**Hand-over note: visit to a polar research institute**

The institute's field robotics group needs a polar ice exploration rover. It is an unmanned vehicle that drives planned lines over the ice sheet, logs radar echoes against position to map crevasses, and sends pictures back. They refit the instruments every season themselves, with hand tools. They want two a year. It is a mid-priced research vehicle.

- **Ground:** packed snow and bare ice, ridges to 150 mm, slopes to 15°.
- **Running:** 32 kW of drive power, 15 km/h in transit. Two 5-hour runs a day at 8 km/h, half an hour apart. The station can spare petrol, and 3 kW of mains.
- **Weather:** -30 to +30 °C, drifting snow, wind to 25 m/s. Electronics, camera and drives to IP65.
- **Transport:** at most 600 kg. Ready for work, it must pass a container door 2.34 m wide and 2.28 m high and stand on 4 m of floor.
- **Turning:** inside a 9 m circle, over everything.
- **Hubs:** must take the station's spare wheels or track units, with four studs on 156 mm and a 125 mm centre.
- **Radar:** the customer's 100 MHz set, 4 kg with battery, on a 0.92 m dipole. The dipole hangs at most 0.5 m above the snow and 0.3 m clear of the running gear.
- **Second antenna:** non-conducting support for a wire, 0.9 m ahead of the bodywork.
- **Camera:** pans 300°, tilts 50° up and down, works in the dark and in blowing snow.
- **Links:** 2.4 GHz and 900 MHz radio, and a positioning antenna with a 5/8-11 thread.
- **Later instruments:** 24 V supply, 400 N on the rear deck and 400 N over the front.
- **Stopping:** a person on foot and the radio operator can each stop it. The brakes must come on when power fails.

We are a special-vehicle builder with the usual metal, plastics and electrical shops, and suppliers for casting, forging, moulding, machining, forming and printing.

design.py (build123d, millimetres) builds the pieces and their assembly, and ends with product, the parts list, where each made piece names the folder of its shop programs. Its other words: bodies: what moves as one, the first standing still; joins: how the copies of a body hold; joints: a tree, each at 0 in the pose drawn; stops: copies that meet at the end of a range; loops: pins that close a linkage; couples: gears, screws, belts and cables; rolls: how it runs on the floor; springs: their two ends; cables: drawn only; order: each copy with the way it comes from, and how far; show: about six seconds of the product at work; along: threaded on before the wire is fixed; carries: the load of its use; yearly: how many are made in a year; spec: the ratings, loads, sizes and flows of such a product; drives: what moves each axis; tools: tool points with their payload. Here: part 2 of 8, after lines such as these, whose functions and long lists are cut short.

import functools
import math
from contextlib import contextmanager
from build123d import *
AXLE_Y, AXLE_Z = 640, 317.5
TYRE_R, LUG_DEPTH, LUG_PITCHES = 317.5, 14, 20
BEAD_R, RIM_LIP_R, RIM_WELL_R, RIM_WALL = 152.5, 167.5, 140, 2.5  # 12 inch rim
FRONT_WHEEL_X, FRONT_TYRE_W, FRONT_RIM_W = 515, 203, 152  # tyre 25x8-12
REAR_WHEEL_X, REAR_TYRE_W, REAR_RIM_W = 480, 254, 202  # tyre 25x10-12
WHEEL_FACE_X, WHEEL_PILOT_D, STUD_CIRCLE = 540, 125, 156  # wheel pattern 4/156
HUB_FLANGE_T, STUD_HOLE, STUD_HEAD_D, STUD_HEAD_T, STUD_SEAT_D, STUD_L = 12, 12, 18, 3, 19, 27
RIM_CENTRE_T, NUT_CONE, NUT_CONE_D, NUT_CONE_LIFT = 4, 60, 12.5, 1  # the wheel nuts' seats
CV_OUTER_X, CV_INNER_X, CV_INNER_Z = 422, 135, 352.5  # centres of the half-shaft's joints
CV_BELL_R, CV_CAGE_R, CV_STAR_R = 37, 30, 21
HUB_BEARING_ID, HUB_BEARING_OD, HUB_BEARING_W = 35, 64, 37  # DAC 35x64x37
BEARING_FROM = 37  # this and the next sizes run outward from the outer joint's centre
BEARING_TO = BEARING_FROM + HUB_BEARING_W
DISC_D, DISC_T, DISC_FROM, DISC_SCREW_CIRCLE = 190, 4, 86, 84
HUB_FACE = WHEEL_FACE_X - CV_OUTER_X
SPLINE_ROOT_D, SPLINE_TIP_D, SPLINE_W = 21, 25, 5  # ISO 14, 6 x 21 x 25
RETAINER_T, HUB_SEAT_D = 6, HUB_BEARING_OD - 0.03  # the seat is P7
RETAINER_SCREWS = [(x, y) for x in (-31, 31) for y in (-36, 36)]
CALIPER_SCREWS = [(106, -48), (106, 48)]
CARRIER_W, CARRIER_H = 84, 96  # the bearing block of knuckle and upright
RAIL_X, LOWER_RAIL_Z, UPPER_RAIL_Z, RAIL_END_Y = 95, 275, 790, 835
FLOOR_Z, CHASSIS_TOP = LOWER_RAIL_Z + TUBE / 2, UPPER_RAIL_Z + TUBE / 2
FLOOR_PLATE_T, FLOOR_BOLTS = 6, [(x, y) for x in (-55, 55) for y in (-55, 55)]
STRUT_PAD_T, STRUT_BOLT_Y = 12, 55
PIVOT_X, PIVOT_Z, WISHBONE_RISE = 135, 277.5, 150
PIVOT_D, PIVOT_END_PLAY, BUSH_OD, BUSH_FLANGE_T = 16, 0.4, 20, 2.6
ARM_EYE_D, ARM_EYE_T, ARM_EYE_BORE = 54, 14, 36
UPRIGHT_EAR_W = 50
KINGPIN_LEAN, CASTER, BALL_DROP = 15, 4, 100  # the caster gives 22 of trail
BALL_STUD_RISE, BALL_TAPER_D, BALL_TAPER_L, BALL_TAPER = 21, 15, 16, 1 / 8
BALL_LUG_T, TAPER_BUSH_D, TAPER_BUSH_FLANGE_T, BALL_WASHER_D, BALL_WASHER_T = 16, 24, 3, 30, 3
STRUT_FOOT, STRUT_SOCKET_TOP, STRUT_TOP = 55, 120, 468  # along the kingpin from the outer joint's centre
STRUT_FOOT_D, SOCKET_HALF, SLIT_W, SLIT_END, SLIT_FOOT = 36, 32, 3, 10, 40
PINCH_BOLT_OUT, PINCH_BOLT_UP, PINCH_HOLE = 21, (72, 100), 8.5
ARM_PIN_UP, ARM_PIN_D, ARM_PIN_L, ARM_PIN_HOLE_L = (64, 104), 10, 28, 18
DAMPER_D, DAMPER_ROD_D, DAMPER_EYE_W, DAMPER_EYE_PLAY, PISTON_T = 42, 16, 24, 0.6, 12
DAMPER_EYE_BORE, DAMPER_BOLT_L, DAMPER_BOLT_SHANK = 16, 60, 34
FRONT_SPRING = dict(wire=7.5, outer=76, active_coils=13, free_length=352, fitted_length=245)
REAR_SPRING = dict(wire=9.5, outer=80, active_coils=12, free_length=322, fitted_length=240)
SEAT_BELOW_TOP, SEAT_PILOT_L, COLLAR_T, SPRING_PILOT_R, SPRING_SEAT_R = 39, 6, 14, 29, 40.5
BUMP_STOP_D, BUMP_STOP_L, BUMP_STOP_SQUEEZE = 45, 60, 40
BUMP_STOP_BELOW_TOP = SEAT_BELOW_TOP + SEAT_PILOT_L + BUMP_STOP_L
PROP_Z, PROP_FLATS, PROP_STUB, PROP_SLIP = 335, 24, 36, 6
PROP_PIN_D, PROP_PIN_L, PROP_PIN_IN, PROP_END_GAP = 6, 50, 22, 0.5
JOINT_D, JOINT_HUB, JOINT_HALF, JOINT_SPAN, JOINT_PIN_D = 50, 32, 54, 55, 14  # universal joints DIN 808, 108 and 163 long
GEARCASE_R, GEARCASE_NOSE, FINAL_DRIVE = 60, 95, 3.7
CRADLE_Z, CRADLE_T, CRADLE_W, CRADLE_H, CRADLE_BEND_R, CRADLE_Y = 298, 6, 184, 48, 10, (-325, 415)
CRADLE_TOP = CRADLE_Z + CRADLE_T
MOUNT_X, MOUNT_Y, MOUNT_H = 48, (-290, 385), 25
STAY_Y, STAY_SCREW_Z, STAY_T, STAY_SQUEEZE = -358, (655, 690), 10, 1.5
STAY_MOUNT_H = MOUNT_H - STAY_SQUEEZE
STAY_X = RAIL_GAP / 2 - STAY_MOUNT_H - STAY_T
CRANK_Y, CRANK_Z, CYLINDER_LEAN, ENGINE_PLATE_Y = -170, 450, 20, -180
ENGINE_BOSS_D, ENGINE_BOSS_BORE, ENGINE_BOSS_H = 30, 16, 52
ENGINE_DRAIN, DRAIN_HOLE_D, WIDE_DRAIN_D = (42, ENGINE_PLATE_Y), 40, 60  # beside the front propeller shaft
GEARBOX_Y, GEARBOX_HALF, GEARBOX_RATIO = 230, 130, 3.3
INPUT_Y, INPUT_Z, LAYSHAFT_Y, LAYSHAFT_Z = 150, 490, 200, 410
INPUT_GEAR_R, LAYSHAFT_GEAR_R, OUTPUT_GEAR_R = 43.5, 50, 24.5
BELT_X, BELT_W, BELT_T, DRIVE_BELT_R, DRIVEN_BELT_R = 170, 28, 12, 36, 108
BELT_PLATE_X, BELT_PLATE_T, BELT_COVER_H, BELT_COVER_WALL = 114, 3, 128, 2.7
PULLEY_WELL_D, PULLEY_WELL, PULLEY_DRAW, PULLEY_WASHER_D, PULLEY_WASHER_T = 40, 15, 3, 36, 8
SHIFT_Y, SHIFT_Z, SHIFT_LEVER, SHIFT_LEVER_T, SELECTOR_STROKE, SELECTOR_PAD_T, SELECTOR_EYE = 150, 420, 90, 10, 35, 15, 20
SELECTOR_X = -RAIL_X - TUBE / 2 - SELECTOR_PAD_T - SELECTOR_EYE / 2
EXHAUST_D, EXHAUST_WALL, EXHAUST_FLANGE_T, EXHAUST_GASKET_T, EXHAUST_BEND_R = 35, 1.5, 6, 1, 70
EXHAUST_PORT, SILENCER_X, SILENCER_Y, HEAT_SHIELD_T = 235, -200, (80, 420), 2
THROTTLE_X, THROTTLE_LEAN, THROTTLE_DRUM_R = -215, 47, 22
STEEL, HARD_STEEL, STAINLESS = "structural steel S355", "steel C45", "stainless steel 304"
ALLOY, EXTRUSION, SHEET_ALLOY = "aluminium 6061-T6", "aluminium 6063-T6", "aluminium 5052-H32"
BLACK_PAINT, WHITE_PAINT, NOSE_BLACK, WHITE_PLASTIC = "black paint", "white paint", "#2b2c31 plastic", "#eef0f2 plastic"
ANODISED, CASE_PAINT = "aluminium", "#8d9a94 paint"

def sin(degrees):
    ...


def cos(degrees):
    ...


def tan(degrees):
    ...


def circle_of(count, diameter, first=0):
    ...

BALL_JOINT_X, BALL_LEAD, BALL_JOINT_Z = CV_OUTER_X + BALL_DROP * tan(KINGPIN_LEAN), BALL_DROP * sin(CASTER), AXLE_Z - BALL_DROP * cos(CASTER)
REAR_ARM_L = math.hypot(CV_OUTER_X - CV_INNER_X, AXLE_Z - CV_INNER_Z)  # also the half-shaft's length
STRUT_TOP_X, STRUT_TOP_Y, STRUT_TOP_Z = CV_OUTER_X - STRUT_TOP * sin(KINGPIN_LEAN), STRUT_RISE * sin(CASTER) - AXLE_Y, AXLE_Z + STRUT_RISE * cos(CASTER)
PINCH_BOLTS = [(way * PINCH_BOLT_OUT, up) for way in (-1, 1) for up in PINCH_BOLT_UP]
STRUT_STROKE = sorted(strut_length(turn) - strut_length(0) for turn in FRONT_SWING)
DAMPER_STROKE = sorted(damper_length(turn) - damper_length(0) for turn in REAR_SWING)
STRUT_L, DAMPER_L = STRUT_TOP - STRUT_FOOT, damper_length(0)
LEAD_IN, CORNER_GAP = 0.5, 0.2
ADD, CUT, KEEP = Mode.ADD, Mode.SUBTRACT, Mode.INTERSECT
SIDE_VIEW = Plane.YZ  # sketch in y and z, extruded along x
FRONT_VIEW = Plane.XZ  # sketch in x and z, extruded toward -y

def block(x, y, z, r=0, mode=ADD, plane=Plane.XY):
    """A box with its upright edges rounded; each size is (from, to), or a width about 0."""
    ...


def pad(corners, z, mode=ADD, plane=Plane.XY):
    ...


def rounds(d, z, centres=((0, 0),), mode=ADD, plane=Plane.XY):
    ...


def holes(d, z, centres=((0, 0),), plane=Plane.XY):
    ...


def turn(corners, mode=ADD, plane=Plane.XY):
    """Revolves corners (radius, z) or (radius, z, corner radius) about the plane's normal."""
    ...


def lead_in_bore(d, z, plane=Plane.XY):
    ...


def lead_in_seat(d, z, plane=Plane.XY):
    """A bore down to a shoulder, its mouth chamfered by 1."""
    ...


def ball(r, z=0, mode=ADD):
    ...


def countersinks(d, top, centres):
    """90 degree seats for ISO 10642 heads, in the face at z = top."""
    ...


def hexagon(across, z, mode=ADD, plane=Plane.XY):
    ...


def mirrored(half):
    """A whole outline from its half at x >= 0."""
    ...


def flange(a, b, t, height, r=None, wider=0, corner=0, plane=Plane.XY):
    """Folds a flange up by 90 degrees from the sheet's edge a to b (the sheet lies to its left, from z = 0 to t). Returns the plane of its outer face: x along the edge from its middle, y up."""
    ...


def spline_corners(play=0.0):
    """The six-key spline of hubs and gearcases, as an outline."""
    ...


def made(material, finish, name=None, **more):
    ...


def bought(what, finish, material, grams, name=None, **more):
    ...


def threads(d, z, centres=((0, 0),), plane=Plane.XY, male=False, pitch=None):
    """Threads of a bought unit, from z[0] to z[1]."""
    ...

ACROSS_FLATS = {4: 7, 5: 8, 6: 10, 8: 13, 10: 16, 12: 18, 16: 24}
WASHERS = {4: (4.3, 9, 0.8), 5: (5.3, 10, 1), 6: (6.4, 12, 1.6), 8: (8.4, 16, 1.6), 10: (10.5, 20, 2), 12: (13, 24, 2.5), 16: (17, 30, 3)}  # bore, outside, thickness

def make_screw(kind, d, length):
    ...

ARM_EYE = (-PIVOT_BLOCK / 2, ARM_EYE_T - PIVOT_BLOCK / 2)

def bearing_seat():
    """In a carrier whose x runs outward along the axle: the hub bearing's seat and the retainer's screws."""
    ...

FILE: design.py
def on_kingpin(out, up, r=0):
    return out * cos(KINGPIN_LEAN) - up * sin(KINGPIN_LEAN), out * sin(KINGPIN_LEAN) + up * cos(KINGPIN_LEAN), r


LUG_TIP_X, LUG_TIP_W = 6, 28
BALL_STUD_X, KNUCKLE_SOLE = BALL_JOINT_X - CV_OUTER_X, BALL_STUD_RISE + TAPER_BUSH_FLANGE_T - BALL_DROP


def taper_r(up):
    """Radius of the ball stud's taper, this far above its wide end."""
    return (BALL_TAPER_D - up * BALL_TAPER) / 2


@made(ALLOY, "#77787c paint")
def make_knuckle():
    """Its slit socket pinches the strut's foot; the ball stud's nut sits in the notch under the bearing."""
    web, top, lug = BEARING_FROM - 4, CARRIER_H / 2, KNUCKLE_SOLE + BALL_LUG_T
    socket = Plane((0, 0, 0), x_dir=(cos(KINGPIN_LEAN), 0, sin(KINGPIN_LEAN)), z_dir=(-sin(KINGPIN_LEAN), 0, cos(KINGPIN_LEAN)))
    with BuildPart() as part:
        pad([(LUG_TIP_X, KNUCKLE_SOLE, 5), (BEARING_TO - 16, KNUCKLE_SOLE, 12), (BEARING_TO, lug + 2), (BEARING_TO, top), on_kingpin(SOCKET_HALF, 84, 25), on_kingpin(SOCKET_HALF, STRUT_SOCKET_TOP, 4),
             on_kingpin(-SOCKET_HALF, STRUT_SOCKET_TOP, 4), on_kingpin(-SOCKET_HALF, 62, 5), (-8, 44, 12), (web, 44, 11), (web, lug + 20, 2), (52, lug + 20, 9), (52, lug, 9), (LUG_TIP_X, lug, 3)], CARRIER_W, plane=FRONT_VIEW)
        for face in (-1, 1):  # the lug narrows to its tip, to clear the arm at full droop and full lock
            pad([(LUG_TIP_X, face * LUG_TIP_W / 2), (LUG_TIP_X + (CARRIER_W - LUG_TIP_W) / 2, face * CARRIER_W / 2), (LUG_TIP_X, face * CARRIER_W / 2)], (KNUCKLE_SOLE, lug), CUT)
        bearing_seat()
        holes(TAPER_BUSH_D, (KNUCKLE_SOLE, lug), [(BALL_STUD_X, 0)])
        turn([(0, 0), (TAPER_BUSH_D / 2 + LEAD_IN, 0), (TAPER_BUSH_D / 2, LEAD_IN), (0, LEAD_IN)], CUT, Plane((BALL_STUD_X, 0, KNUCKLE_SOLE)))
        lead_in_seat(STRUT_FOOT_D, (STRUT_FOOT, STRUT_SOCKET_TOP), socket)
        block((-SOCKET_HALF, SLIT_END), SLIT_W, (SLIT_FOOT, STRUT_SOCKET_TOP), mode=CUT, plane=socket)
        holes(PINCH_HOLE, CARRIER_W, [on_kingpin(*centre)[:2] for centre in PINCH_BOLTS], FRONT_VIEW)
        for face in (-1, 1):  # the steering arm's pins go into the face that looks to the rear
            holes(ARM_PIN_D, (face * CARRIER_W / 2, face * (CARRIER_W / 2 - ARM_PIN_HOLE_L)), [on_kingpin(0, up)[:2] for up in ARM_PIN_UP], FRONT_VIEW)
    return part.part


@made("alloy steel 42CrMo4", "zinc steel")
def make_taper_bush():
    """The ball stud's seat. It takes the taper's pressure and the nut's pull; its flange and the washer shut the knuckle's lug in."""
    r, flange_r, top = TAPER_BUSH_D / 2 + 0.02, BALL_WASHER_D / 2, TAPER_BUSH_FLANGE_T + BALL_LUG_T
    with BuildPart() as part:
        turn([(taper_r(0), 0), (flange_r, 0), (flange_r, TAPER_BUSH_FLANGE_T), (r, TAPER_BUSH_FLANGE_T), (r, top - 1), (r - 0.3, top), (taper_r(top), top)])
    return part.part


@made(ALLOY, "#77787c paint")
def make_upright():
    web, top, ear = BEARING_FROM - 4, CARRIER_H / 2, WISHBONE_RISE / 2
    half = [(BEARING_TO, top), (12, ear + 18, 20), (-18, ear + 18, 14), (-18, ear - 14, 12), (10, 44, 12), (web, 44, 11)]
    with BuildPart() as part:
        pad([*half, *[(c[0], -c[1], *c[2:]) for c in reversed(half)]], UPRIGHT_EAR_W, plane=FRONT_VIEW)
        pad([(web, -33), (web + 8, -top), (BEARING_TO, -top), (BEARING_TO, top), (web + 8, top), (web, 33)], CARRIER_W, plane=FRONT_VIEW)
        bearing_seat()
        for z in (-ear, ear):
            lead_in_bore(PIVOT_D - 0.03, UPRIGHT_EAR_W, FRONT_VIEW.shift_origin((0, 0, z)))
    return part.part


BALL_JOINT = "automotive press-in ball joint, knurled body 36 with flange and circlip groove, stud with taper 1:8 and M12, sealed"
CIRCLIP_GROOVE_D, CIRCLIP_T = 34, 1.75  # DIN 471, shaft 36


@bought(BALL_JOINT, "zinc steel", "steel", 150)
def make_ball_joint_housing():
    r, groove, (low, high) = ARM_EYE_BORE / 2, CIRCLIP_GROOVE_D / 2, ARM_EYE
    land = high + CIRCLIP_T + 0.1
    with BuildPart() as part:
        turn([(0, low - 3), (r + 3, low - 3, 1.5), (r + 3, low), (r + 0.03, low), (r + 0.03, high), (groove, high), (groove, land), (r - 0.2, land), (r - 0.2, 3), (14, 4.5), (0, 4.5)])
        ball(12.05, mode=CUT)
    return part.part


@bought("circlip DIN 471 36x1.75", "blackened steel", "spring steel", 5, flexible=True)
def make_circlip():
    with BuildPart() as part:
        rounds(CIRCLIP_GROOVE_D + 7, (0, CIRCLIP_T))
        block((17, 22.5), 14, (0, CIRCLIP_T), 2)
        holes(CIRCLIP_GROOVE_D, (0, CIRCLIP_T))
        holes(2.5, (0, CIRCLIP_T), [(19.5, -4), (19.5, 4)])
        block((0, 25), 3, (0, CIRCLIP_T), mode=CUT)
    return part.part


@bought("hardened washer 13x30x3", "zinc steel", "steel", 13)
def make_ball_stud_washer():
    with BuildPart() as part:
        rounds(BALL_WASHER_D, (0, BALL_WASHER_T))
        holes(13, (0, BALL_WASHER_T))
    return part.part


BALL_THREAD = (BALL_STUD_RISE + BALL_TAPER_L, BALL_STUD_RISE + BALL_TAPER_L + 21.5)  # the taper ends 3 under the washer


@bought(BALL_JOINT, "zinc steel", "steel", 100, threads=threads(12, BALL_THREAD, male=True))
def make_ball_joint_stud():
    with BuildPart() as part:
        ball(12)
        turn([(0, 0), (6.5, 0), (6.5, 14), (taper_r(-2), BALL_STUD_RISE - 2), (taper_r(BALL_TAPER_L), BALL_THREAD[0]), (6, BALL_THREAD[0]), (6, BALL_THREAD[1]), (0, BALL_THREAD[1])])
    return part.part


def damper_tube(foot, length, stroke, piston):
    """The body's tube, and the room in which the piston runs from end to end. Its top squeezes the bump stop over the last of the stroke."""
    top = length - BUMP_STOP_BELOW_TOP + stroke[0] + BUMP_STOP_SQUEEZE
    rounds(DAMPER_D, (foot, top))
    holes(28.2, (piston + stroke[0], piston + PISTON_T + stroke[1]))
    holes(DAMPER_ROD_D + 0.1, (piston, top))


def damper_rod(piston, top):
    """Piston, rod and the upper spring seat."""
    seat = top - SEAT_BELOW_TOP
    turn([(0, piston), (14, piston), (14, piston + PISTON_T), (DAMPER_ROD_D / 2, piston + PISTON_T), (DAMPER_ROD_D / 2, seat - SEAT_PILOT_L), (SPRING_PILOT_R, seat - SEAT_PILOT_L), (SPRING_PILOT_R, seat), (SPRING_SEAT_R, seat), (SPRING_SEAT_R, seat + 4),
          (14, seat + 10), (DAMPER_ROD_D / 2, seat + 10), (DAMPER_ROD_D / 2, top - 8), (0, top - 8)])


def bump_stop():
    """A buffer of microcellular polyurethane that grips the rod under the spring seat; z = 0 is its nose."""
    bore, r, fold = DAMPER_ROD_D / 2, BUMP_STOP_D / 2, BUMP_STOP_L / 6
    turn([(bore, 0), (r - 6, 0), (r - 2, fold), (r - 5, 2 * fold), (r, 3 * fold), (r - 3, 4 * fold), (r, 5 * fold), (r, BUMP_STOP_L), (bore, BUMP_STOP_L)])


def collar_at(length, spring):
    return length - SEAT_BELOW_TOP - spring["fitted_length"] - COLLAR_T


STRUT = "MacPherson strut cartridge with top mount and bump stop (8 kN at 40), 200 stroke, body M42x1.5"
STRUT_PISTON, STRUT_SHOULDER = 126, STRUT_SOCKET_TOP - STRUT_FOOT


@bought(STRUT, BLACK_PAINT, "steel", 1400, threads=threads(DAMPER_D, (STRUT_SHOULDER, 175), male=True, pitch=1.5))
def make_strut_body():
    with BuildPart() as part:
        rounds(STRUT_FOOT_D - 0.04, (1, STRUT_SHOULDER))
        damper_tube(STRUT_SHOULDER, STRUT_L, STRUT_STROKE, STRUT_PISTON)
        holes(PINCH_HOLE, DAMPER_D, [(out, up - STRUT_FOOT) for out, up in PINCH_BOLTS], FRONT_VIEW)  # the pinch bolts lie in these notches
    return part.part


@bought(STRUT, "chrome", "steel", 700)
def make_strut_rod():
    with BuildPart() as part:
        damper_rod(STRUT_PISTON, STRUT_L)
        ball(16, STRUT_L)
    return part.part


@bought(STRUT, "black rubber", "rubber PU", 35)
def make_strut_bump_stop():
    with BuildPart() as part:
        bump_stop()
    return part.part


STRUT_MOUNT_H = CHASSIS_TOP - STRUT_PAD_T - STRUT_TOP_Z


@bought(STRUT, "zinc steel", "steel", 400)
def make_strut_mount():
    with BuildPart() as part:
        pad(mirrored([(13, -STRUT_BOLT_Y - 14, 10), (30, 0, 30), (13, STRUT_BOLT_Y + 14, 10)]), (STRUT_MOUNT_H - 8, STRUT_MOUNT_H))
        turn([(0, -7), (17, -7), (23, 0), (23, STRUT_MOUNT_H), (0, STRUT_MOUNT_H)])
        ball(16.05, mode=CUT)
        holes(11, (0, STRUT_MOUNT_H), [(0, -STRUT_BOLT_Y), (0, STRUT_BOLT_Y)])
    return part.part


DAMPER = "coil-over damper with bump stop (8 kN at 40), 140 stroke, body M42x1.5, eyes with PTFE-lined bushes 16"
DAMPER_PISTON = 200


def damper_eye(z):
    rounds(30, DAMPER_EYE_W, [(0, z)], plane=FRONT_VIEW)
    holes(DAMPER_EYE_BORE, DAMPER_EYE_W, [(0, z)], FRONT_VIEW)


@bought(DAMPER, BLACK_PAINT, "steel", 1300, threads=threads(DAMPER_D, (50, 240), male=True, pitch=1.5))
def make_damper_body():
    with BuildPart() as part:
        rounds(20, (10, 50))
        damper_tube(50, DAMPER_L, DAMPER_STROKE, DAMPER_PISTON)
        damper_eye(0)
    return part.part


@bought(DAMPER, "chrome", "steel", 700)
def make_damper_rod():
    with BuildPart() as part:
        damper_rod(DAMPER_PISTON, DAMPER_L)
        damper_eye(DAMPER_L)
    return part.part


@bought(DAMPER, "black rubber", "rubber PU", 35)
def make_damper_bump_stop():
    with BuildPart() as part:
        bump_stop()
    return part.part


@made("stainless steel 420", "stainless steel")
def make_damper_sleeve():
    """Its bolt clamps it between the tabs, and the eye's bush turns on it."""
    r, end = DAMPER_EYE_BORE / 2 - 0.03, (DAMPER_EYE_W + DAMPER_EYE_PLAY) / 2
    with BuildPart() as part:
        turn([(0, -end), (r - 0.3, -end), (r, 0.3 - end), (r, end - 0.3), (r - 0.3, end), (0, end)])
        holes(10.2, 2 * end)
    return part.part


@bought("hexagon bolt ISO 4014 M10x60, 8.8, with plain shank", "zinc steel", "steel", 47, threads=threads(10, (-DAMPER_BOLT_SHANK, -DAMPER_BOLT_L), male=True))
def make_damper_bolt():
    return make_screw("Hex bolt", 10, DAMPER_BOLT_L)


@made(ALLOY, ANODISED, threads=threads(DAMPER_D, (0, COLLAR_T + 6), pitch=1.5))
def make_spring_collar():
    bore = DAMPER_D / 2
    with BuildPart() as part:
        turn([(bore, 0), (SPRING_SEAT_R - 1, 0), (SPRING_SEAT_R, 1), (SPRING_SEAT_R, COLLAR_T), (SPRING_PILOT_R, COLLAR_T), (SPRING_PILOT_R, COLLAR_T + 5), (SPRING_PILOT_R - 1, COLLAR_T + 6), (bore, COLLAR_T + 6)])
        holes(6.5, (0, COLLAR_T), [(0, -34.5), (0, 34.5)])  # for the pin spanner
        holes(6, (0, SPRING_SEAT_R), [(0, COLLAR_T / 2)], SIDE_VIEW)  # the set screw that locks it
    return part.part


def coil(spring):
    rounds(spring["outer"], (0, spring["fitted_length"]))
    holes(spring["outer"] - 2 * spring["wire"], (0, spring["fitted_length"]))


@made("spring steel", BLACK_PAINT)
def make_front_spring():
    with BuildPart() as part:
        coil(FRONT_SPRING)
    return part.part


@made("spring steel", BLACK_PAINT)
def make_rear_spring():
    with BuildPart() as part:
        coil(REAR_SPRING)
    return part.part


# ================================================================ hubs, brakes and wheels: z runs outward along the axle
HUB_BEARING = "double-row angular-contact wheel bearing DAC 35x64x37, sealed"


@bought(HUB_BEARING, "steel", "steel", 270)
def make_hub_bearing_outer_ring():
    with BuildPart() as part:
        rounds(HUB_BEARING_OD, (0, HUB_BEARING_W))
        holes(47.1, (0, HUB_BEARING_W))
    return part.part


@bought(HUB_BEARING, "steel", "steel", 150)
def make_hub_bearing_inner_ring():
    with BuildPart() as part:
        rounds(47, (0, HUB_BEARING_W))
        holes(HUB_BEARING_ID, (0, HUB_BEARING_W))
    return part.part


@made(STEEL, "zinc steel")
def make_bearing_retainer():
    (x, y), half = CALIPER_SCREWS[1], CARRIER_H / 2
    side = [(-CARRIER_W / 2 - 2, half + 1, 8), (0, half + 1, 30), (55, y + 19, 30), (x + 12, y + 13, 11), (x + 12, y - 13, 11), (62, y - 13, 8)]
    with BuildPart() as part:
        pad([*side, *[(c[0], -c[1], c[2]) for c in reversed(side)]], (0, RETAINER_T))
        holes(HUB_BEARING_OD - 7, (0, RETAINER_T))
        holes(9, (0, RETAINER_T), CALIPER_SCREWS)
        holes(6.6, (0, RETAINER_T), RETAINER_SCREWS)
        countersinks(6, RETAINER_T, RETAINER_SCREWS)
    return part.part


HUB_POCKET = HUB_FACE - 2
DISC_PILOT_D, WHEEL_STUDS = 64, circle_of(4, STUD_CIRCLE, 45)


@made("aluminium 7075-T6", "#8b8e93 paint")
def make_hub():
    seat, disc, flange_from, pilot = HUB_BEARING_ID / 2 + 0.01, DISC_FROM + DISC_T, HUB_FACE - HUB_FLANGE_T, WHEEL_PILOT_D / 2
    with BuildPart() as part:
        turn([(0, BEARING_FROM + 1), (seat - 1, BEARING_FROM + 1), (seat, BEARING_FROM + 2), (seat, BEARING_TO), (22.5, BEARING_TO), (22.5, DISC_FROM - 2), (DISC_PILOT_D / 2 - 1, DISC_FROM - 2),
              (DISC_PILOT_D / 2, DISC_FROM - 1), (DISC_PILOT_D / 2, disc), (52, disc), (52, flange_from), (91, flange_from), (92, flange_from + 1), (92, HUB_FACE), (pilot, HUB_FACE),
              (pilot, HUB_FACE + 11), (pilot - 1, HUB_FACE + 12), (pilot - 6, HUB_FACE + 12), (pilot - 6, HUB_POCKET), (0, HUB_POCKET)])
        holes(SPLINE_ROOT_D, (BEARING_FROM, HUB_FACE))
        pad(spline_corners(), (BEARING_FROM, HUB_FACE), CUT)
        holes(STUD_HOLE, (flange_from, HUB_FACE), WHEEL_STUDS)
        holes(STUD_SEAT_D, (flange_from, flange_from + STUD_HEAD_T), WHEEL_STUDS)  # the studs' heads lie flush, clear of the caliper
        holes(8, (disc, disc + 20), circle_of(4, DISC_SCREW_CIRCLE, 45))
    return part.part


STUD_KNURL_L = 7


@bought("headed press-in wheel stud M10x1.25, 10.9, knurled", "zinc steel", "steel", 25, threads=threads(10, (STUD_KNURL_L + 1, STUD_L), male=True, pitch=1.25))
def make_wheel_stud():
    head, knurl = STUD_HEAD_D / 2, STUD_HOLE / 2 + 0.04  # the knurl is drawn plain, as it sits
    with BuildPart() as part:
        turn([(0, -STUD_HEAD_T), (head, -STUD_HEAD_T, 1), (head, 0), (knurl, 0), (knurl, STUD_KNURL_L), (5, STUD_KNURL_L + 1), (5, STUD_L - 1), (4, STUD_L), (0, STUD_L)])
    return part.part


def nut_cone_r(up):
    """Radius of a wheel nut's cone, this far above its tip."""
    return NUT_CONE_D / 2 + up * tan(NUT_CONE / 2)


@bought("wheel nut M10x1.25 with 60 degree cone, 17 across flats", "blackened steel", "steel", 17, threads=threads(10, (0, 15), pitch=1.25))
def make_wheel_nut():
    with BuildPart() as part:
        hexagon(17, (0, 15))
        turn([(5, 0), (nut_cone_r(0), 0), (nut_cone_r(8), 8), (nut_cone_r(8), 13.5), (8, 15), (5, 15)], KEEP)
    return part.part


@bought("rubber dust cap for an axle nut of 24 across flats", "black rubber", "rubber", 30)
def make_hub_cap():
    washer = WASHERS[16]
    with BuildPart() as part:
        turn([(0, 0), (26, 0), (26, 4), (23, 5), (20, 31, 5), (0, 31)])
        holes(washer[1] + 1, (0, washer[2] + 0.5))
        hexagon(ACROSS_FLATS[16] - 0.5, (0, 28), CUT)
    return part.part


@made("stainless steel 420", "stainless steel")
def make_brake_disc():
    with BuildPart() as part:
        rounds(DISC_D, (0, DISC_T))
        holes(DISC_PILOT_D + 0.4, (0, DISC_T))
        holes(9, (0, DISC_T), circle_of(4, DISC_SCREW_CIRCLE, 45))
        holes(9, (0, DISC_T), circle_of(12, 166) + circle_of(12, 146, 15))
    return part.part


CALIPER_FOOT = BEARING_TO + RETAINER_T


@bought("hydraulic brake caliper with pads, port M10x1", "#4a4b50 paint", "aluminium", 750, threads=threads(8, (CALIPER_FOOT, CALIPER_FOOT + 14), CALIPER_SCREWS))
def make_brake_caliper():
    with BuildPart() as part:
        block((68, 122), 64, (62, HUB_FACE - 15), 14)
        rounds(42, (52, 62), [(90, 0)])  # piston housing
        block((97, 117), 116, (CALIPER_FOOT, CALIPER_FOOT + 14), 9)
        holes(DISC_D + 5, (DISC_FROM - 0.6, DISC_FROM + DISC_T + 0.6))
        holes(8, (CALIPER_FOOT, CALIPER_FOOT + 14), CALIPER_SCREWS)
    return part.part


def tyre(width, rim_width):
    """Carcass with three staggered rows of blocks a side; z = 0 is the middle plane."""
    half, seat, crown, wall = width / 2, rim_width / 2, TYRE_R - LUG_DEPTH, 11

    def section(inset, *bead):
        side = [*bead, (225, half + 2 - inset, 70), (crown - 14 - inset, half - 6 - inset, 36 - inset)]
        return [*side, (crown + 2 - inset, 0, 200), *[(c[0], -c[1], *c[2:]) for c in reversed(side)]]

    turn(section(0, (BEAD_R, seat), (RIM_LIP_R + 1, seat)))
    turn(section(wall, (BEAD_R - 5, seat - 16), (RIM_LIP_R + 4, seat - 13)), CUT)
    rows = (  # each block's section in radius and z, its length round the tyre, its skew, its place in the pitch
        ([(crown - 7, 3), (TYRE_R - 0.4, 5), (TYRE_R - 2, 0.31 * half), (crown - 9, 0.34 * half)], 36, 0.5, 0),
        ([(crown - 9, 0.38 * half), (TYRE_R - 3, 0.41 * half), (TYRE_R - 8, 0.66 * half), (crown - 15, 0.67 * half)], 34, 0.6, 0.45),
        ([(crown - 16, 0.7 * half), (TYRE_R - 9, 0.73 * half), (TYRE_R - 16, half - 10), (TYRE_R - 34, half - 1), (258, half), (250, half - 12), (crown - 27, half - 17)], 44, 0.2, 0.9))
    pitch, lugs = 360 / LUG_PITCHES, []
    for way in (-1, 1):
        for corners, long, skew, phase in rows:
            middle = sum(z for _, z in corners) / len(corners)
            side = Face(Wire.make_polygon([(r, skew * (z - middle) - long / 2, way * z) for r, z in corners]))
            lug = Solid.extrude(side, (0, long, 0))
            # two ice studs in each block of the middle row, 3 proud of it and still inside the tyre's radius
            studs = [Solid.make_cylinder(2, 11.6, Plane((TYRE_R - 14, y, way * middle), z_dir=(1, 0, 0))) for y in (-10, 10) if corners is rows[1][0]]
            lugs += [Rot(0, 0, (k + phase + (way < 0) / 2) * pitch) * piece for piece in (lug, *studs) for k in range(LUG_PITCHES)]
    add(lugs)


def rim(rim_width, face):
    """Rolled barrel with its pressed centre; face is where it bears on the hub."""
    seat, t, well = rim_width / 2, RIM_WALL, RIM_WELL_R - RIM_WALL
    outer = [(RIM_WELL_R, seat - 34), (BEAD_R, seat - 20), (BEAD_R, seat), (RIM_LIP_R, seat), (RIM_LIP_R, seat + 9)]
    inner = [(RIM_LIP_R - t, seat + 9), (RIM_LIP_R - t - 2, seat + t), (BEAD_R - t, seat + t, 4), (BEAD_R - t, seat - 19), (well, seat - 33)]
    turn([*outer, *inner, *[(c[0], -c[1], *c[2:]) for c in reversed(outer + inner)]])
    pilot = WHEEL_PILOT_D / 2 + 0.2
    turn([(pilot, face), (98, face), (106, face + 7, 5), (124, face - 10, 6), (well + 1, face - 10), (well + 1, face - 6), (126, face - 6, 4), (106, face + 12, 8), (96, face + RIM_CENTRE_T), (pilot, face + RIM_CENTRE_T)])
    for x, y in WHEEL_STUDS:
        turn([(0, 0), (nut_cone_r(-NUT_CONE_LIFT), 0), (nut_cone_r(RIM_CENTRE_T - NUT_CONE_LIFT), RIM_CENTRE_T), (0, RIM_CENTRE_T)], CUT, Plane((x, y, face)))
    rounds(8, (well - 16, well + 1), [(0, face + 10)], plane=SIDE_VIEW)  # valve


FRONT_WHEEL, REAR_WHEEL = "ATV wheel 12x6 4/156 with tubeless tyre 25x8-12 and 80 screw-in ice studs", "ATV wheel 12x8 4/156 with tubeless tyre 25x10-12 and 80 screw-in ice studs"


@bought(FRONT_WHEEL, "black rubber", "rubber", 8200)
def make_front_tyre():
    with BuildPart() as part:
        tyre(FRONT_TYRE_W, FRONT_RIM_W)
    return part.part


@bought(REAR_WHEEL, "black rubber", "rubber", 10200)
def make_rear_tyre():
    with BuildPart() as part:
        tyre(REAR_TYRE_W, REAR_RIM_W)
    return part.part


@bought(FRONT_WHEEL, BLACK_PAINT, "steel", 3900)
def make_front_rim():
    with BuildPart() as part:
        rim(FRONT_RIM_W, WHEEL_FACE_X - FRONT_WHEEL_X)
    return part.part


@bought(REAR_WHEEL, BLACK_PAINT, "steel", 4600)
def make_rear_rim():
    with BuildPart() as part:
        rim(REAR_RIM_W, WHEEL_FACE_X - REAR_WHEEL_X)
    return part.part


# ================================================================ drive line: bought units
HALF_SHAFT = "ATV half-shaft with two booted constant-velocity joints, plunging"
GEARCASE_HALF = 78


def cv_bell(shoulder):
    turn([(0, -5), (CV_BELL_R, -5), (CV_BELL_R, 18), (28, 30), (22.5, 31), (22.5, shoulder), (0, shoulder)])
    ball(CV_CAGE_R + 0.05, mode=CUT)


def cv_boot():
    """The joint's inner race and the boot's folds on the shaft."""
    ball(CV_STAR_R)
    folds = [c for k, r in enumerate((29, 27, 24, 21)) for c in ((r - 8, 36 + 13 * k), (r, 42 + 13 * k))]
    turn([(0, 0), (10, 0), (10, 33), *folds, (14, 90), (0, 90)])


@bought(HALF_SHAFT, "blackened steel", "steel", 950, threads=threads(16, (HUB_POCKET - 1, HUB_POCKET + 25), male=True))
def make_outer_joint():
    with BuildPart() as part:
        cv_bell(BEARING_FROM)
        pad(spline_corners(-0.08), (BEARING_FROM, HUB_POCKET - 4))
        rounds(16, (HUB_POCKET - 4, HUB_POCKET + 25))
    return part.part


@bought(HALF_SHAFT, "blackened steel", "steel", 950)
def make_inner_joint():
    with BuildPart() as part:
        cv_bell(CV_INNER_X - GEARCASE_HALF)
        pad(spline_corners(0.015), (CV_INNER_X - GEARCASE_HALF, CV_INNER_X - 40))
    return part.part


@bought(HALF_SHAFT, "black rubber", "steel", 250)
def make_joint_cage():
    with BuildPart() as part:
        ball(CV_CAGE_R)
        ball(CV_STAR_R + 0.05, mode=CUT)
        turn([(0, 0), (0, -40), (60, -40), (60, -17)], CUT)
    return part.part


@bought(HALF_SHAFT, "black rubber", "steel", 600)
def make_half_shaft_sleeve():
    with BuildPart() as part:
        cv_boot()
        rounds(28, (90, 165))
        hexagon(19.1, (95, 165), CUT)
    return part.part


@bought(HALF_SHAFT, "black rubber", "steel", 650)
def make_half_shaft_bar():
    with BuildPart() as part:
        cv_boot()
        hexagon(19, (90, REAR_ARM_L - 118))
    return part.part


GEARCASE = "ATV rear axle gearbox, spiral bevel 3.7:1, solid output"
FRONT_GEARCASE = "ATV front axle gearbox, spiral bevel 3.7:1, with an overrunning roller clutch for each wheel, armed by a 12 V 10 W coil"
GEARCASE_FOOT, PINION_DROP, PINION_HEAD = FLOOR_Z - CV_INNER_Z, PROP_Z - CV_INNER_Z, (22.2, 50)
COIL_SOCKET = (-46, 0, 66)


def gearcase():
    """Origin on the output's axis; the pinion points to +y."""
    turn([(0, -GEARCASE_HALF + 2), (32, -GEARCASE_HALF + 2), (36, -45), (GEARCASE_R, -30, 8), (GEARCASE_R, 30, 8), (36, 45), (32, GEARCASE_HALF - 2), (0, GEARCASE_HALF - 2)], plane=SIDE_VIEW)
    rounds(14, 24, circle_of(8, 2 * GEARCASE_R - 6, 22.5), plane=SIDE_VIEW)
    rounds(62, (-GEARCASE_NOSE, -30), [(0, PINION_DROP)], plane=FRONT_VIEW)
    block(134, 134, (GEARCASE_FOOT, GEARCASE_FOOT + 22), 12)
    holes(44.1, 2 * GEARCASE_HALF, plane=SIDE_VIEW)
    holes(28.1, (-GEARCASE_NOSE, -17), [(0, PINION_DROP)], FRONT_VIEW)
    holes(41, (-PINION_HEAD[1] - 0.05, -17), [(0, PINION_DROP)], FRONT_VIEW)
    holes(10, (GEARCASE_FOOT, GEARCASE_FOOT + 20), FLOOR_BOLTS)


@bought(GEARCASE, "cast aluminium", "aluminium", 8300, threads=threads(10, (GEARCASE_FOOT, GEARCASE_FOOT + 20), FLOOR_BOLTS))
def make_gearcase():
    with BuildPart() as part:
        gearcase()
    return part.part


@bought(FRONT_GEARCASE, "cast aluminium", "aluminium", 8800, threads=threads(10, (GEARCASE_FOOT, GEARCASE_FOOT + 20), FLOOR_BOLTS))
def make_front_gearcase():
    x, y, top = COIL_SOCKET
    with BuildPart() as part:
        rounds(100, (x - 12, x + 20), plane=SIDE_VIEW)  # the coil's cover
        rounds(14, (40, top), [(x, y)])
        gearcase()
    return part.part


@bought(GEARCASE, "steel", "steel", 1600)
def make_gearcase_output():
    with BuildPart() as part:
        rounds(44, 2 * GEARCASE_HALF)
        for end in (-1, 1):
            pad(spline_corners(), (end * 36, end * GEARCASE_HALF), CUT)
    return part.part


@bought(FRONT_GEARCASE, "steel", "steel", 800)
def make_front_gearcase_hub():
    with BuildPart() as part:
        rounds(44, (0.2, GEARCASE_HALF))
        pad(spline_corners(), (36, GEARCASE_HALF), CUT)
    return part.part


def prop_stub(shoulder, way=1):
    pad(spline_corners(-0.08), (way * shoulder, way * (shoulder + PROP_STUB)))
    holes(PROP_PIN_D, SPLINE_TIP_D, [(0, way * (shoulder + PROP_END_GAP + PROP_PIN_IN))], SIDE_VIEW)


def pinion_shaft():
    """The case's bearings locate it between its head and its collar."""
    rounds(40, PINION_HEAD)
    rounds(28, (PINION_HEAD[1], GEARCASE_NOSE + 5))
    rounds(40, (GEARCASE_NOSE + 0.05, GEARCASE_NOSE + 5))
    prop_stub(GEARCASE_NOSE + 5)


@bought(GEARCASE, "steel", "steel", 450)
def make_gearcase_pinion():
    with BuildPart() as part:
        pinion_shaft()
    return part.part


@bought(FRONT_GEARCASE, "steel", "steel", 450)
def make_front_gearcase_pinion():
    with BuildPart() as part:
        pinion_shaft()
    return part.part


PINION_END, OUTPUT_END = AXLE_Y - GEARCASE_NOSE - 5 - PROP_END_GAP, GEARBOX_HALF + 10 + PROP_END_GAP
FRONT_SHAFT_Y = (2 * JOINT_HALF - PINION_END - PROP_STUB + PROP_SLIP, GEARBOX_Y - OUTPUT_END - 2 * JOINT_HALF + PROP_STUB)
UNIVERSAL = "universal joint DIN 808, 50x108, sealed needle bearings, hubs ISO 14 6x21x25 and hexagon 24"
DOUBLE_UNIVERSAL = "double universal joint DIN 808, 50x163, sealed needle bearings, hubs ISO 14 6x21x25"


def fork(hub, crosses):
    """A hub, and a pair of ears to each cross; the pins lie along x."""
    rounds(JOINT_D, hub)
    ends = (*hub, *crosses)
    for x in ((-JOINT_D / 2, -16), (16, JOINT_D / 2)):
        block(x, 26, (min(ends), max(ends)))
        rounds(26, x, [(0, z) for z in crosses], plane=SIDE_VIEW)
    rounds(JOINT_D, 4 * JOINT_HALF, mode=KEEP)
    holes(JOINT_PIN_D + 0.1, JOINT_D, [(0, z) for z in crosses], SIDE_VIEW)


def yoke(bore):
    """Origin at the cross; the hub lies toward -z."""
    fork((-JOINT_HALF, JOINT_HUB - JOINT_HALF), [0])
    pad(bore, (-JOINT_HALF, JOINT_HUB - JOINT_HALF), CUT)
    holes(PROP_PIN_D, JOINT_D, [(0, PROP_PIN_IN - JOINT_HALF)], SIDE_VIEW)


def spider():
    block(31.6, 31.6, 24, 6)
    for plane in (SIDE_VIEW, FRONT_VIEW):
        rounds(JOINT_PIN_D, JOINT_D - 4, plane=plane)


@bought(UNIVERSAL, "blackened steel", "steel", 480)
def make_splined_yoke():
    with BuildPart() as part:
        yoke(spline_corners())
    return part.part


@bought(UNIVERSAL, "blackened steel", "steel", 460)
def make_hexagon_yoke():
    with BuildPart() as part:
        yoke(circle_of(6, (PROP_FLATS + 0.15) / cos(30), 30))
    return part.part


@bought(UNIVERSAL, "steel", "steel", 210)
def make_joint_cross():
    with BuildPart() as part:
        spider()
    return part.part


@bought(DOUBLE_UNIVERSAL, "blackened steel", "steel", 480)
def make_double_joint_yoke():
    with BuildPart() as part:
        yoke(spline_corners())
    return part.part


@bought(DOUBLE_UNIVERSAL, "blackened steel", "steel", 330)
def make_double_joint_middle():
    with BuildPart() as part:
        fork((JOINT_HALF - JOINT_HUB, JOINT_SPAN + JOINT_HUB - JOINT_HALF), [0, JOINT_SPAN])
    return part.part


@bought(DOUBLE_UNIVERSAL, "steel", "steel", 210)
def make_double_joint_cross():
    with BuildPart() as part:
        spider()
    return part.part


@made(HARD_STEEL, "zinc steel")
def make_front_propeller_shaft():
    """Pinned in the joint at the gearbox; its other end slides in the joint at the axle."""
    with BuildPart() as part:
        hexagon(PROP_FLATS, (0, FRONT_SHAFT_Y[1] - FRONT_SHAFT_Y[0]))
        holes(PROP_PIN_D, PROP_FLATS, [(0, PROP_STUB - PROP_PIN_IN)], FRONT_VIEW)
    return part.part


GEARBOX = "ATV gearbox P R N L H, 3.3:1 in high, with speed encoder and gear switch"
GEARBOX_TOP, GEARBOX_W = 590, 150
GEARBOX_BOLTS = [(x, y + GEARBOX_Y) for x, y in FLOOR_BOLTS]
GEARBOX_SIDE_SCREWS = [(INPUT_Y + y, INPUT_Z + z) for y, z in circle_of(3, 90, 90)]
AIRBOX_SCREWS = [(0, 130), (0, 300)]
PULLEY_END_X, PULLEY_SEAT_X = BELT_X + 62, BELT_X - 43
PULLEY_HUB_X = PULLEY_END_X - PULLEY_WELL
SHAFT_END_X = PULLEY_HUB_X - PULLEY_DRAW
SHAFT_THREAD = (SHAFT_END_X, SHAFT_END_X - 30)

@bought(GEARBOX, "cast aluminium", "aluminium", 20000, threads=threads(10, (CRADLE_TOP, CRADLE_TOP + 22), GEARBOX_BOLTS) + threads(8, (BELT_PLATE_X, BELT_PLATE_X - 20), GEARBOX_SIDE_SCREWS, SIDE_VIEW)
        + threads(6, (GEARBOX_TOP, GEARBOX_TOP - 16), AIRBOX_SCREWS))
def make_gearbox():
    """In the vehicle's coordinates."""
    front, rear = GEARBOX_Y - GEARBOX_HALF, GEARBOX_Y + GEARBOX_HALF
    with BuildPart() as part:
        pad([(front, CRADLE_TOP, 10), (rear, CRADLE_TOP, 10), (rear, 500, 60), (330, GEARBOX_TOP, 20), (front - 20, GEARBOX_TOP, 35), (front - 20, 430, 40), (front, 380, 40)], GEARBOX_W, plane=SIDE_VIEW)
        rounds(116, (0, BELT_PLATE_X), [(INPUT_Y, INPUT_Z)], plane=SIDE_VIEW)
        rounds(40, (-GEARBOX_W / 2 - 25, 0), [(SHIFT_Y, SHIFT_Z)], plane=SIDE_VIEW)
        for z in (400, 450, 500, 550):  # ribs
            block(GEARBOX_W + 8, (225, 335), (z - 3, z + 3))
        holes(32.1, (-20, BELT_PLATE_X), [(INPUT_Y, INPUT_Z)], SIDE_VIEW)
        holes(16.1, (-GEARBOX_W / 2 - 25, -40), [(SHIFT_Y, SHIFT_Z)], SIDE_VIEW)
        holes(28.1, (-rear, -front), [(0, PROP_Z)], FRONT_VIEW)
        holes(2 * INPUT_GEAR_R + 4, 24, [(INPUT_Y, INPUT_Z)], SIDE_VIEW)
        holes(2 * LAYSHAFT_GEAR_R + 4, 24, [(LAYSHAFT_Y, LAYSHAFT_Z)], SIDE_VIEW)
        holes(20.1, 60.2, [(LAYSHAFT_Y, LAYSHAFT_Z)], SIDE_VIEW)
        holes(2 * OUTPUT_GEAR_R + 4, (-LAYSHAFT_Y - 17, -LAYSHAFT_Y + 17), [(0, PROP_Z)], FRONT_VIEW)
        holes(10, (CRADLE_TOP, CRADLE_TOP + 22), GEARBOX_BOLTS)
        holes(8, (BELT_PLATE_X - 20, BELT_PLATE_X), GEARBOX_SIDE_SCREWS, SIDE_VIEW)
        holes(6, (GEARBOX_TOP - 16, GEARBOX_TOP), AIRBOX_SCREWS)
    return part.part


def pulley_shaft(start):
    """Journal, keyed seat and tapped end of a shaft that carries a variator pulley."""
    rounds(32, (start, PULLEY_SEAT_X))
    pad(spline_corners(-0.08), (PULLEY_SEAT_X, SHAFT_END_X))
    holes(10, SHAFT_THREAD)


@bought(GEARBOX, "steel", "steel", 2000, threads=threads(10, SHAFT_THREAD))
def make_gearbox_input():
    with BuildPart() as part:
        pulley_shaft(-19.5)
        rounds(2 * INPUT_GEAR_R, 20)
    return part.part


def bevel_wheel(r, z):
    turn([(0, z - 10), (r - 7, z - 10), (r, z - 3), (r, z + 3), (r - 7, z + 10), (0, z + 10)])


@bought(GEARBOX, "steel", "steel", 1000)
def make_gearbox_layshaft():
    with BuildPart() as part:
        rounds(20, 60)
        bevel_wheel(LAYSHAFT_GEAR_R, 0)
    return part.part


@bought(GEARBOX, "steel", "steel", 1700)
def make_gearbox_output():
    with BuildPart() as part:
        rounds(28, 2 * GEARBOX_HALF + 20)
        bevel_wheel(OUTPUT_GEAR_R, LAYSHAFT_Y - GEARBOX_Y)
        prop_stub(GEARBOX_HALF + 10)
        prop_stub(GEARBOX_HALF + 10, -1)
    return part.part


SHIFT_LEVER_X = SELECTOR_X + SELECTOR_EYE / 2 + SHIFT_LEVER_T
SHIFT_SQUARE_END = SHIFT_LEVER_T - 1 - SHIFT_LEVER_X


@bought(GEARBOX, "steel", "steel", 110, threads=threads(6, (SHIFT_SQUARE_END, SHIFT_SQUARE_END - 19)))
def make_shift_shaft():
    with BuildPart() as part:
        rounds(16, (40.5, -SHIFT_LEVER_X))
        block(11, 11, (-SHIFT_LEVER_X, SHIFT_SQUARE_END))
        holes(6, (SHIFT_SQUARE_END - 19, SHIFT_SQUARE_END))
    return part.part


ENGINE = "petrol engine: four-stroke liquid-cooled single-cylinder motor 570 cc 32 kW 47 N m, with starter, 12 V alternator, throttle body and crank encoder"
ENGINE_FOOT = CRADLE_TOP + ENGINE_BOSS_H - CRANK_Z
ENGINE_FEET = [(x, y + ENGINE_PLATE_Y - CRANK_Y) for x, y in FLOOR_BOLTS]
ENGINE_SIDE_SCREWS = circle_of(3, 150, 90)
CYLINDER = Plane((0, 0, 0), x_dir=(1, 0, 0), z_dir=(0, -sin(CYLINDER_LEAN), cos(CYLINDER_LEAN)))
PORT_Y, PORT_Z, PORT_X = -EXHAUST_PORT * sin(CYLINDER_LEAN), EXHAUST_PORT * cos(CYLINDER_LEAN), -75
PORT_SCREWS = [(PORT_Y - 36, PORT_Z), (PORT_Y + 36, PORT_Z)]
INTAKE_Y, INTAKE_Z = 75, 235
STAY_SCREWS, STAY_LUGS = [(STAY_Y - CRANK_Y, z - CRANK_Z) for z in STAY_SCREW_Z], [(side * STAY_X, side * (STAY_X - 20)) for side in (1, -1)]
SUMP_DRAIN, SUMP_THREAD = [(ENGINE_DRAIN[0], ENGINE_DRAIN[1] - CRANK_Y)], (ENGINE_FOOT, ENGINE_FOOT + 20)
HEAD_OUTLET, PUMP_FEED = (0, -178, 206), (-172, -105, -50)  # ends of the coolant's spigots
QUADRANT_X, QUADRANT_Y, QUADRANT_R, QUADRANT_WRAP, BUTTERFLY_SHAFT_D = -35, 42, THROTTLE_DRUM_R, 115, 10  # the throttle body's cable wheel, and the wire's wrap at idle
SHEATH_STOP, SHEATH_STOP_T, WIRE_D, SHEATH_D = (QUADRANT_X, QUADRANT_Y + QUADRANT_R, INTAKE_Z + 36), 6, 2, 11


@bought(ENGINE, "cast aluminium", "aluminium", 43000, threads=threads(10, (ENGINE_FOOT, ENGINE_FOOT + 25), ENGINE_FEET) + threads(8, (BELT_PLATE_X, BELT_PLATE_X - 20), ENGINE_SIDE_SCREWS, SIDE_VIEW)
        + threads(8, (PORT_X, PORT_X + 20), PORT_SCREWS, SIDE_VIEW) + [t for lug in STAY_LUGS for t in threads(8, lug, STAY_SCREWS, SIDE_VIEW)] + threads(12, SUMP_THREAD, SUMP_DRAIN, pitch=1.5))
def make_engine():
    """Origin on the crank's axis."""
    with BuildPart() as part:
        turn([(0, -168), (82, -168, 14), (88, -112), (104, -110, 6), (104, 108, 6), (90, 110), (90, BELT_PLATE_X), (0, BELT_PLATE_X)], plane=SIDE_VIEW)  # crankcase and alternator cover
        block(124, 124, (60, 200), 30, plane=CYLINDER)
        for z in range(118, 200, 16):  # the barrel's ribs
            block(138, 138, (z, z + 5), 34, plane=CYLINDER)
        block(-2 * PORT_X, 150, (200, 272), 18, plane=CYLINDER)  # head
        block(124, 126, (272, 302), 26, plane=CYLINDER)  # cam cover
        rounds(52, (-INTAKE_Y, 20), [(0, INTAKE_Z)], plane=FRONT_VIEW)  # throttle body
        x, y, top = SHEATH_STOP
        pad([(x - 8, top), (x - 8, top - SHEATH_STOP_T), (-22, top - SHEATH_STOP_T), (-22, INTAKE_Z), (-12, INTAKE_Z), (-12, top, 4)], (-y - 8, 8 - y), plane=FRONT_VIEW)  # its lug, which ends the cable's sheath
        holes(WIRE_D + 1, (top - SHEATH_STOP_T, top), [(x, y)])
        holes(BUTTERFLY_SHAFT_D + 0.1, (QUADRANT_X, 20), [(QUADRANT_Y, INTAKE_Z)], SIDE_VIEW)
        rounds(62, (-105, 40), [(88, 92)], plane=SIDE_VIEW)  # starter
        rounds(70, (-150, -90), [(-88, -42)], plane=SIDE_VIEW)  # water pump
        rounds(34, (ENGINE_FOOT, -50), ENGINE_FEET)
        block(240, 200, (ENGINE_FOOT - 20, ENGINE_FOOT), mode=CUT)  # the flat sump
        holes(12, SUMP_THREAD, SUMP_DRAIN)
        rounds(24, (120, -HEAD_OUTLET[1]), [HEAD_OUTLET[::2]], plane=FRONT_VIEW)
        rounds(18, (PUMP_FEED[0], -140), [PUMP_FEED[1:]], plane=SIDE_VIEW)
        for lug in STAY_LUGS:  # for the head stays
            block((STAY_SCREWS[0][0] - 14, -125), (STAY_SCREWS[0][1] - 14, STAY_SCREWS[1][1] + 14), lug, 10, plane=SIDE_VIEW)
            holes(8, lug, STAY_SCREWS, SIDE_VIEW)
        holes(32.1, (-60, BELT_PLATE_X), plane=SIDE_VIEW)
        holes(EXHAUST_D - 3, (PORT_X, -30), [(PORT_Y, PORT_Z)], SIDE_VIEW)
        holes(10, (ENGINE_FOOT, ENGINE_FOOT + 25), ENGINE_FEET)
        holes(8, (BELT_PLATE_X - 20, BELT_PLATE_X), ENGINE_SIDE_SCREWS, SIDE_VIEW)
        holes(8, (PORT_X, PORT_X + 20), PORT_SCREWS, SIDE_VIEW)
    return part.part


@bought(ENGINE, "steel", "steel", 1400, threads=threads(10, SHAFT_THREAD))
def make_crankshaft():
    with BuildPart() as part:
        pulley_shaft(-59.5)
    return part.part


@bought(ENGINE, "zinc steel", "steel", 90)
def make_throttle_quadrant():
    """The butterfly's shaft with its cable wheel; z = 0 is the groove's middle. Its return spring and idle stop lie in the throttle body"""
    r, shaft, end = QUADRANT_R, BUTTERFLY_SHAFT_D / 2, 19.5 - QUADRANT_X
    with BuildPart() as part:
        turn([(0, -4), (r + 2, -4), (r + 2, -2), (r - 1, -2), (r - 1, 2), (r + 2, 2), (r + 2, 4), (shaft, 4), (shaft, end), (0, end)])
    return part.part


@bought("oil drain plug M12x1.5 with captive copper washer", "zinc steel", "steel", 32, threads=threads(12, (0, -18), male=True, pitch=1.5))
def make_drain_plug():
    with BuildPart() as part:
        turn([(0, -18), (6, -18), (6, 0), (10, 0), (10, 4), (0, 4)])
        hexagon(ACROSS_FLATS[10], (4, 11))
    return part.part


@made(STEEL, BLACK_PAINT)
def make_engine_cradle():
    """A channel that keeps engine and gearbox, and so the variator's pulleys, in line while they ride on rubber."""
    half, (front, rear) = CRADLE_W / 2 - CRADLE_T - CRADLE_BEND_R, CRADLE_Y
    with BuildPart() as part:
        block(2 * half, CRADLE_Y, (0, CRADLE_T))
        flange((half, front), (half, rear), CRADLE_T, CRADLE_H, CRADLE_BEND_R, corner=15)
        flange((-half, rear), (-half, front), CRADLE_T, CRADLE_H, CRADLE_BEND_R, corner=15)
        holes(11, (0, CRADLE_T), GEARBOX_BOLTS + [(x, y + CRANK_Y) for x, y in ENGINE_FEET] + [(way * MOUNT_X, y) for way in (-1, 1) for y in MOUNT_Y])
        holes(WIDE_DRAIN_D, (0, CRADLE_T), [(0, GEARBOX_Y)])  # oil drains
        holes(DRAIN_HOLE_D, (0, CRADLE_T), [ENGINE_DRAIN])
    return part.part


@made(STEEL, BLACK_PAINT)
def make_engine_boss():
    with BuildPart() as part:
        rounds(ENGINE_BOSS_D, (0, ENGINE_BOSS_H))
        holes(ENGINE_BOSS_BORE, (0, ENGINE_BOSS_H))
    return part.part


@made(STEEL, BLACK_PAINT)
def make_head_stay():
    """One on each side leads the drive's reaction from the cylinder head to a rubber mount on the upper rail; y is the height above the snow."""
    with BuildPart() as part:
        block(40, (STAY_SCREW_Z[0] - 15, UPPER_RAIL_Z + 20), (0, STAY_T), 14)
        holes(9, (0, STAY_T), [(0, z) for z in (*STAY_SCREW_Z, UPPER_RAIL_Z)])
    return part.part


def mount_threads(height=MOUNT_H):
    return (0, 11), (height, height - 11)


def bobbin(d, thread, height=MOUNT_H):
    r = d / 2
    turn([(0, 0), (r, 0), (r, 3), (r - 2, height / 2, 20), (r, height - 3), (r, height), (0, height)])
    for z in mount_threads(height):
        holes(thread, z)


@bought("rubber bobbin mount 50x25, 650 N/mm, M10 female both ends", "black rubber", "rubber", 130, threads=[t for z in mount_threads() for t in threads(10, z)])
def make_engine_mount():
    with BuildPart() as part:
        bobbin(50, 10)
    return part.part


@bought("silicone rubber bobbin mount 40x25, -55 to 200 C, M8 female both ends", "black rubber", "silicone", 80, threads=[t for z in mount_threads() for t in threads(8, z)])
def make_rail_mount():
    with BuildPart() as part:
        bobbin(40, 8)
    return part.part


@bought("rubber bobbin mount 40x25, 350 N/mm, M8 female both ends", "black rubber", "rubber", 80, threads=[t for z in mount_threads(STAY_MOUNT_H) for t in threads(8, z)])
def make_stay_mount():
    """As fitted: the opposed pair is squeezed by 525 N, and the full torque adds or takes 370, so both stay pressed, forward and in reverse."""
    with BuildPart() as part:
        bobbin(40, 8, STAY_MOUNT_H)
    return part.part


def sheaves(seat, r):
    """The two cones of a variator pulley, with the belt's seat between them."""
    a, b, flare = BELT_X - BELT_W / 2, BELT_X + BELT_W / 2, (r - seat) * tan(13)
    return [(0, PULLEY_SEAT_X), (28, PULLEY_SEAT_X), (r, a - flare - 5), (r, a - flare), (seat, a), (seat, b), (r, b + flare), (r, b + flare + 5)]


def pulley_bore():
    """The spline runs right through the hub; washer and bolt head lie in a well."""
    pad(spline_corners(), (PULLEY_SEAT_X, PULLEY_HUB_X), CUT)
    holes(PULLEY_WELL_D, (PULLEY_HUB_X, PULLEY_END_X))


@bought("variator drive pulley with flyweights, 190", "cast aluminium", "aluminium", 4800)
def make_drive_pulley():
    with BuildPart() as part:
        turn([*sheaves(DRIVE_BELT_R, 95), (70, BELT_X + 36), (70, PULLEY_END_X - 6), (78, PULLEY_END_X - 6), (78, PULLEY_END_X), (0, PULLEY_END_X)])
        holes(46, (BELT_X + 38, PULLEY_END_X - 7), circle_of(6, 140))  # windows of the flyweights
        pulley_bore()
    return part.part


@bought("variator driven pulley with torque cam and cooling vanes, 255", "cast aluminium", "aluminium", 4200)
def make_driven_pulley():
    with BuildPart() as part:
        turn([*sheaves(DRIVEN_BELT_R, 127), (55, BELT_X + 30), (46, PULLEY_END_X), (0, PULLEY_END_X)])
        for angle in range(0, 360, 30):  # the vanes draw the cooling air through the case
            pad([(40, BELT_X + 26), (124, BELT_X + 21), (124, BELT_X + 42), (95, PULLEY_END_X - 1), (40, PULLEY_END_X - 1)], 4, plane=Plane.XZ.rotated((0, 0, angle)))
        pulley_bore()
    return part.part
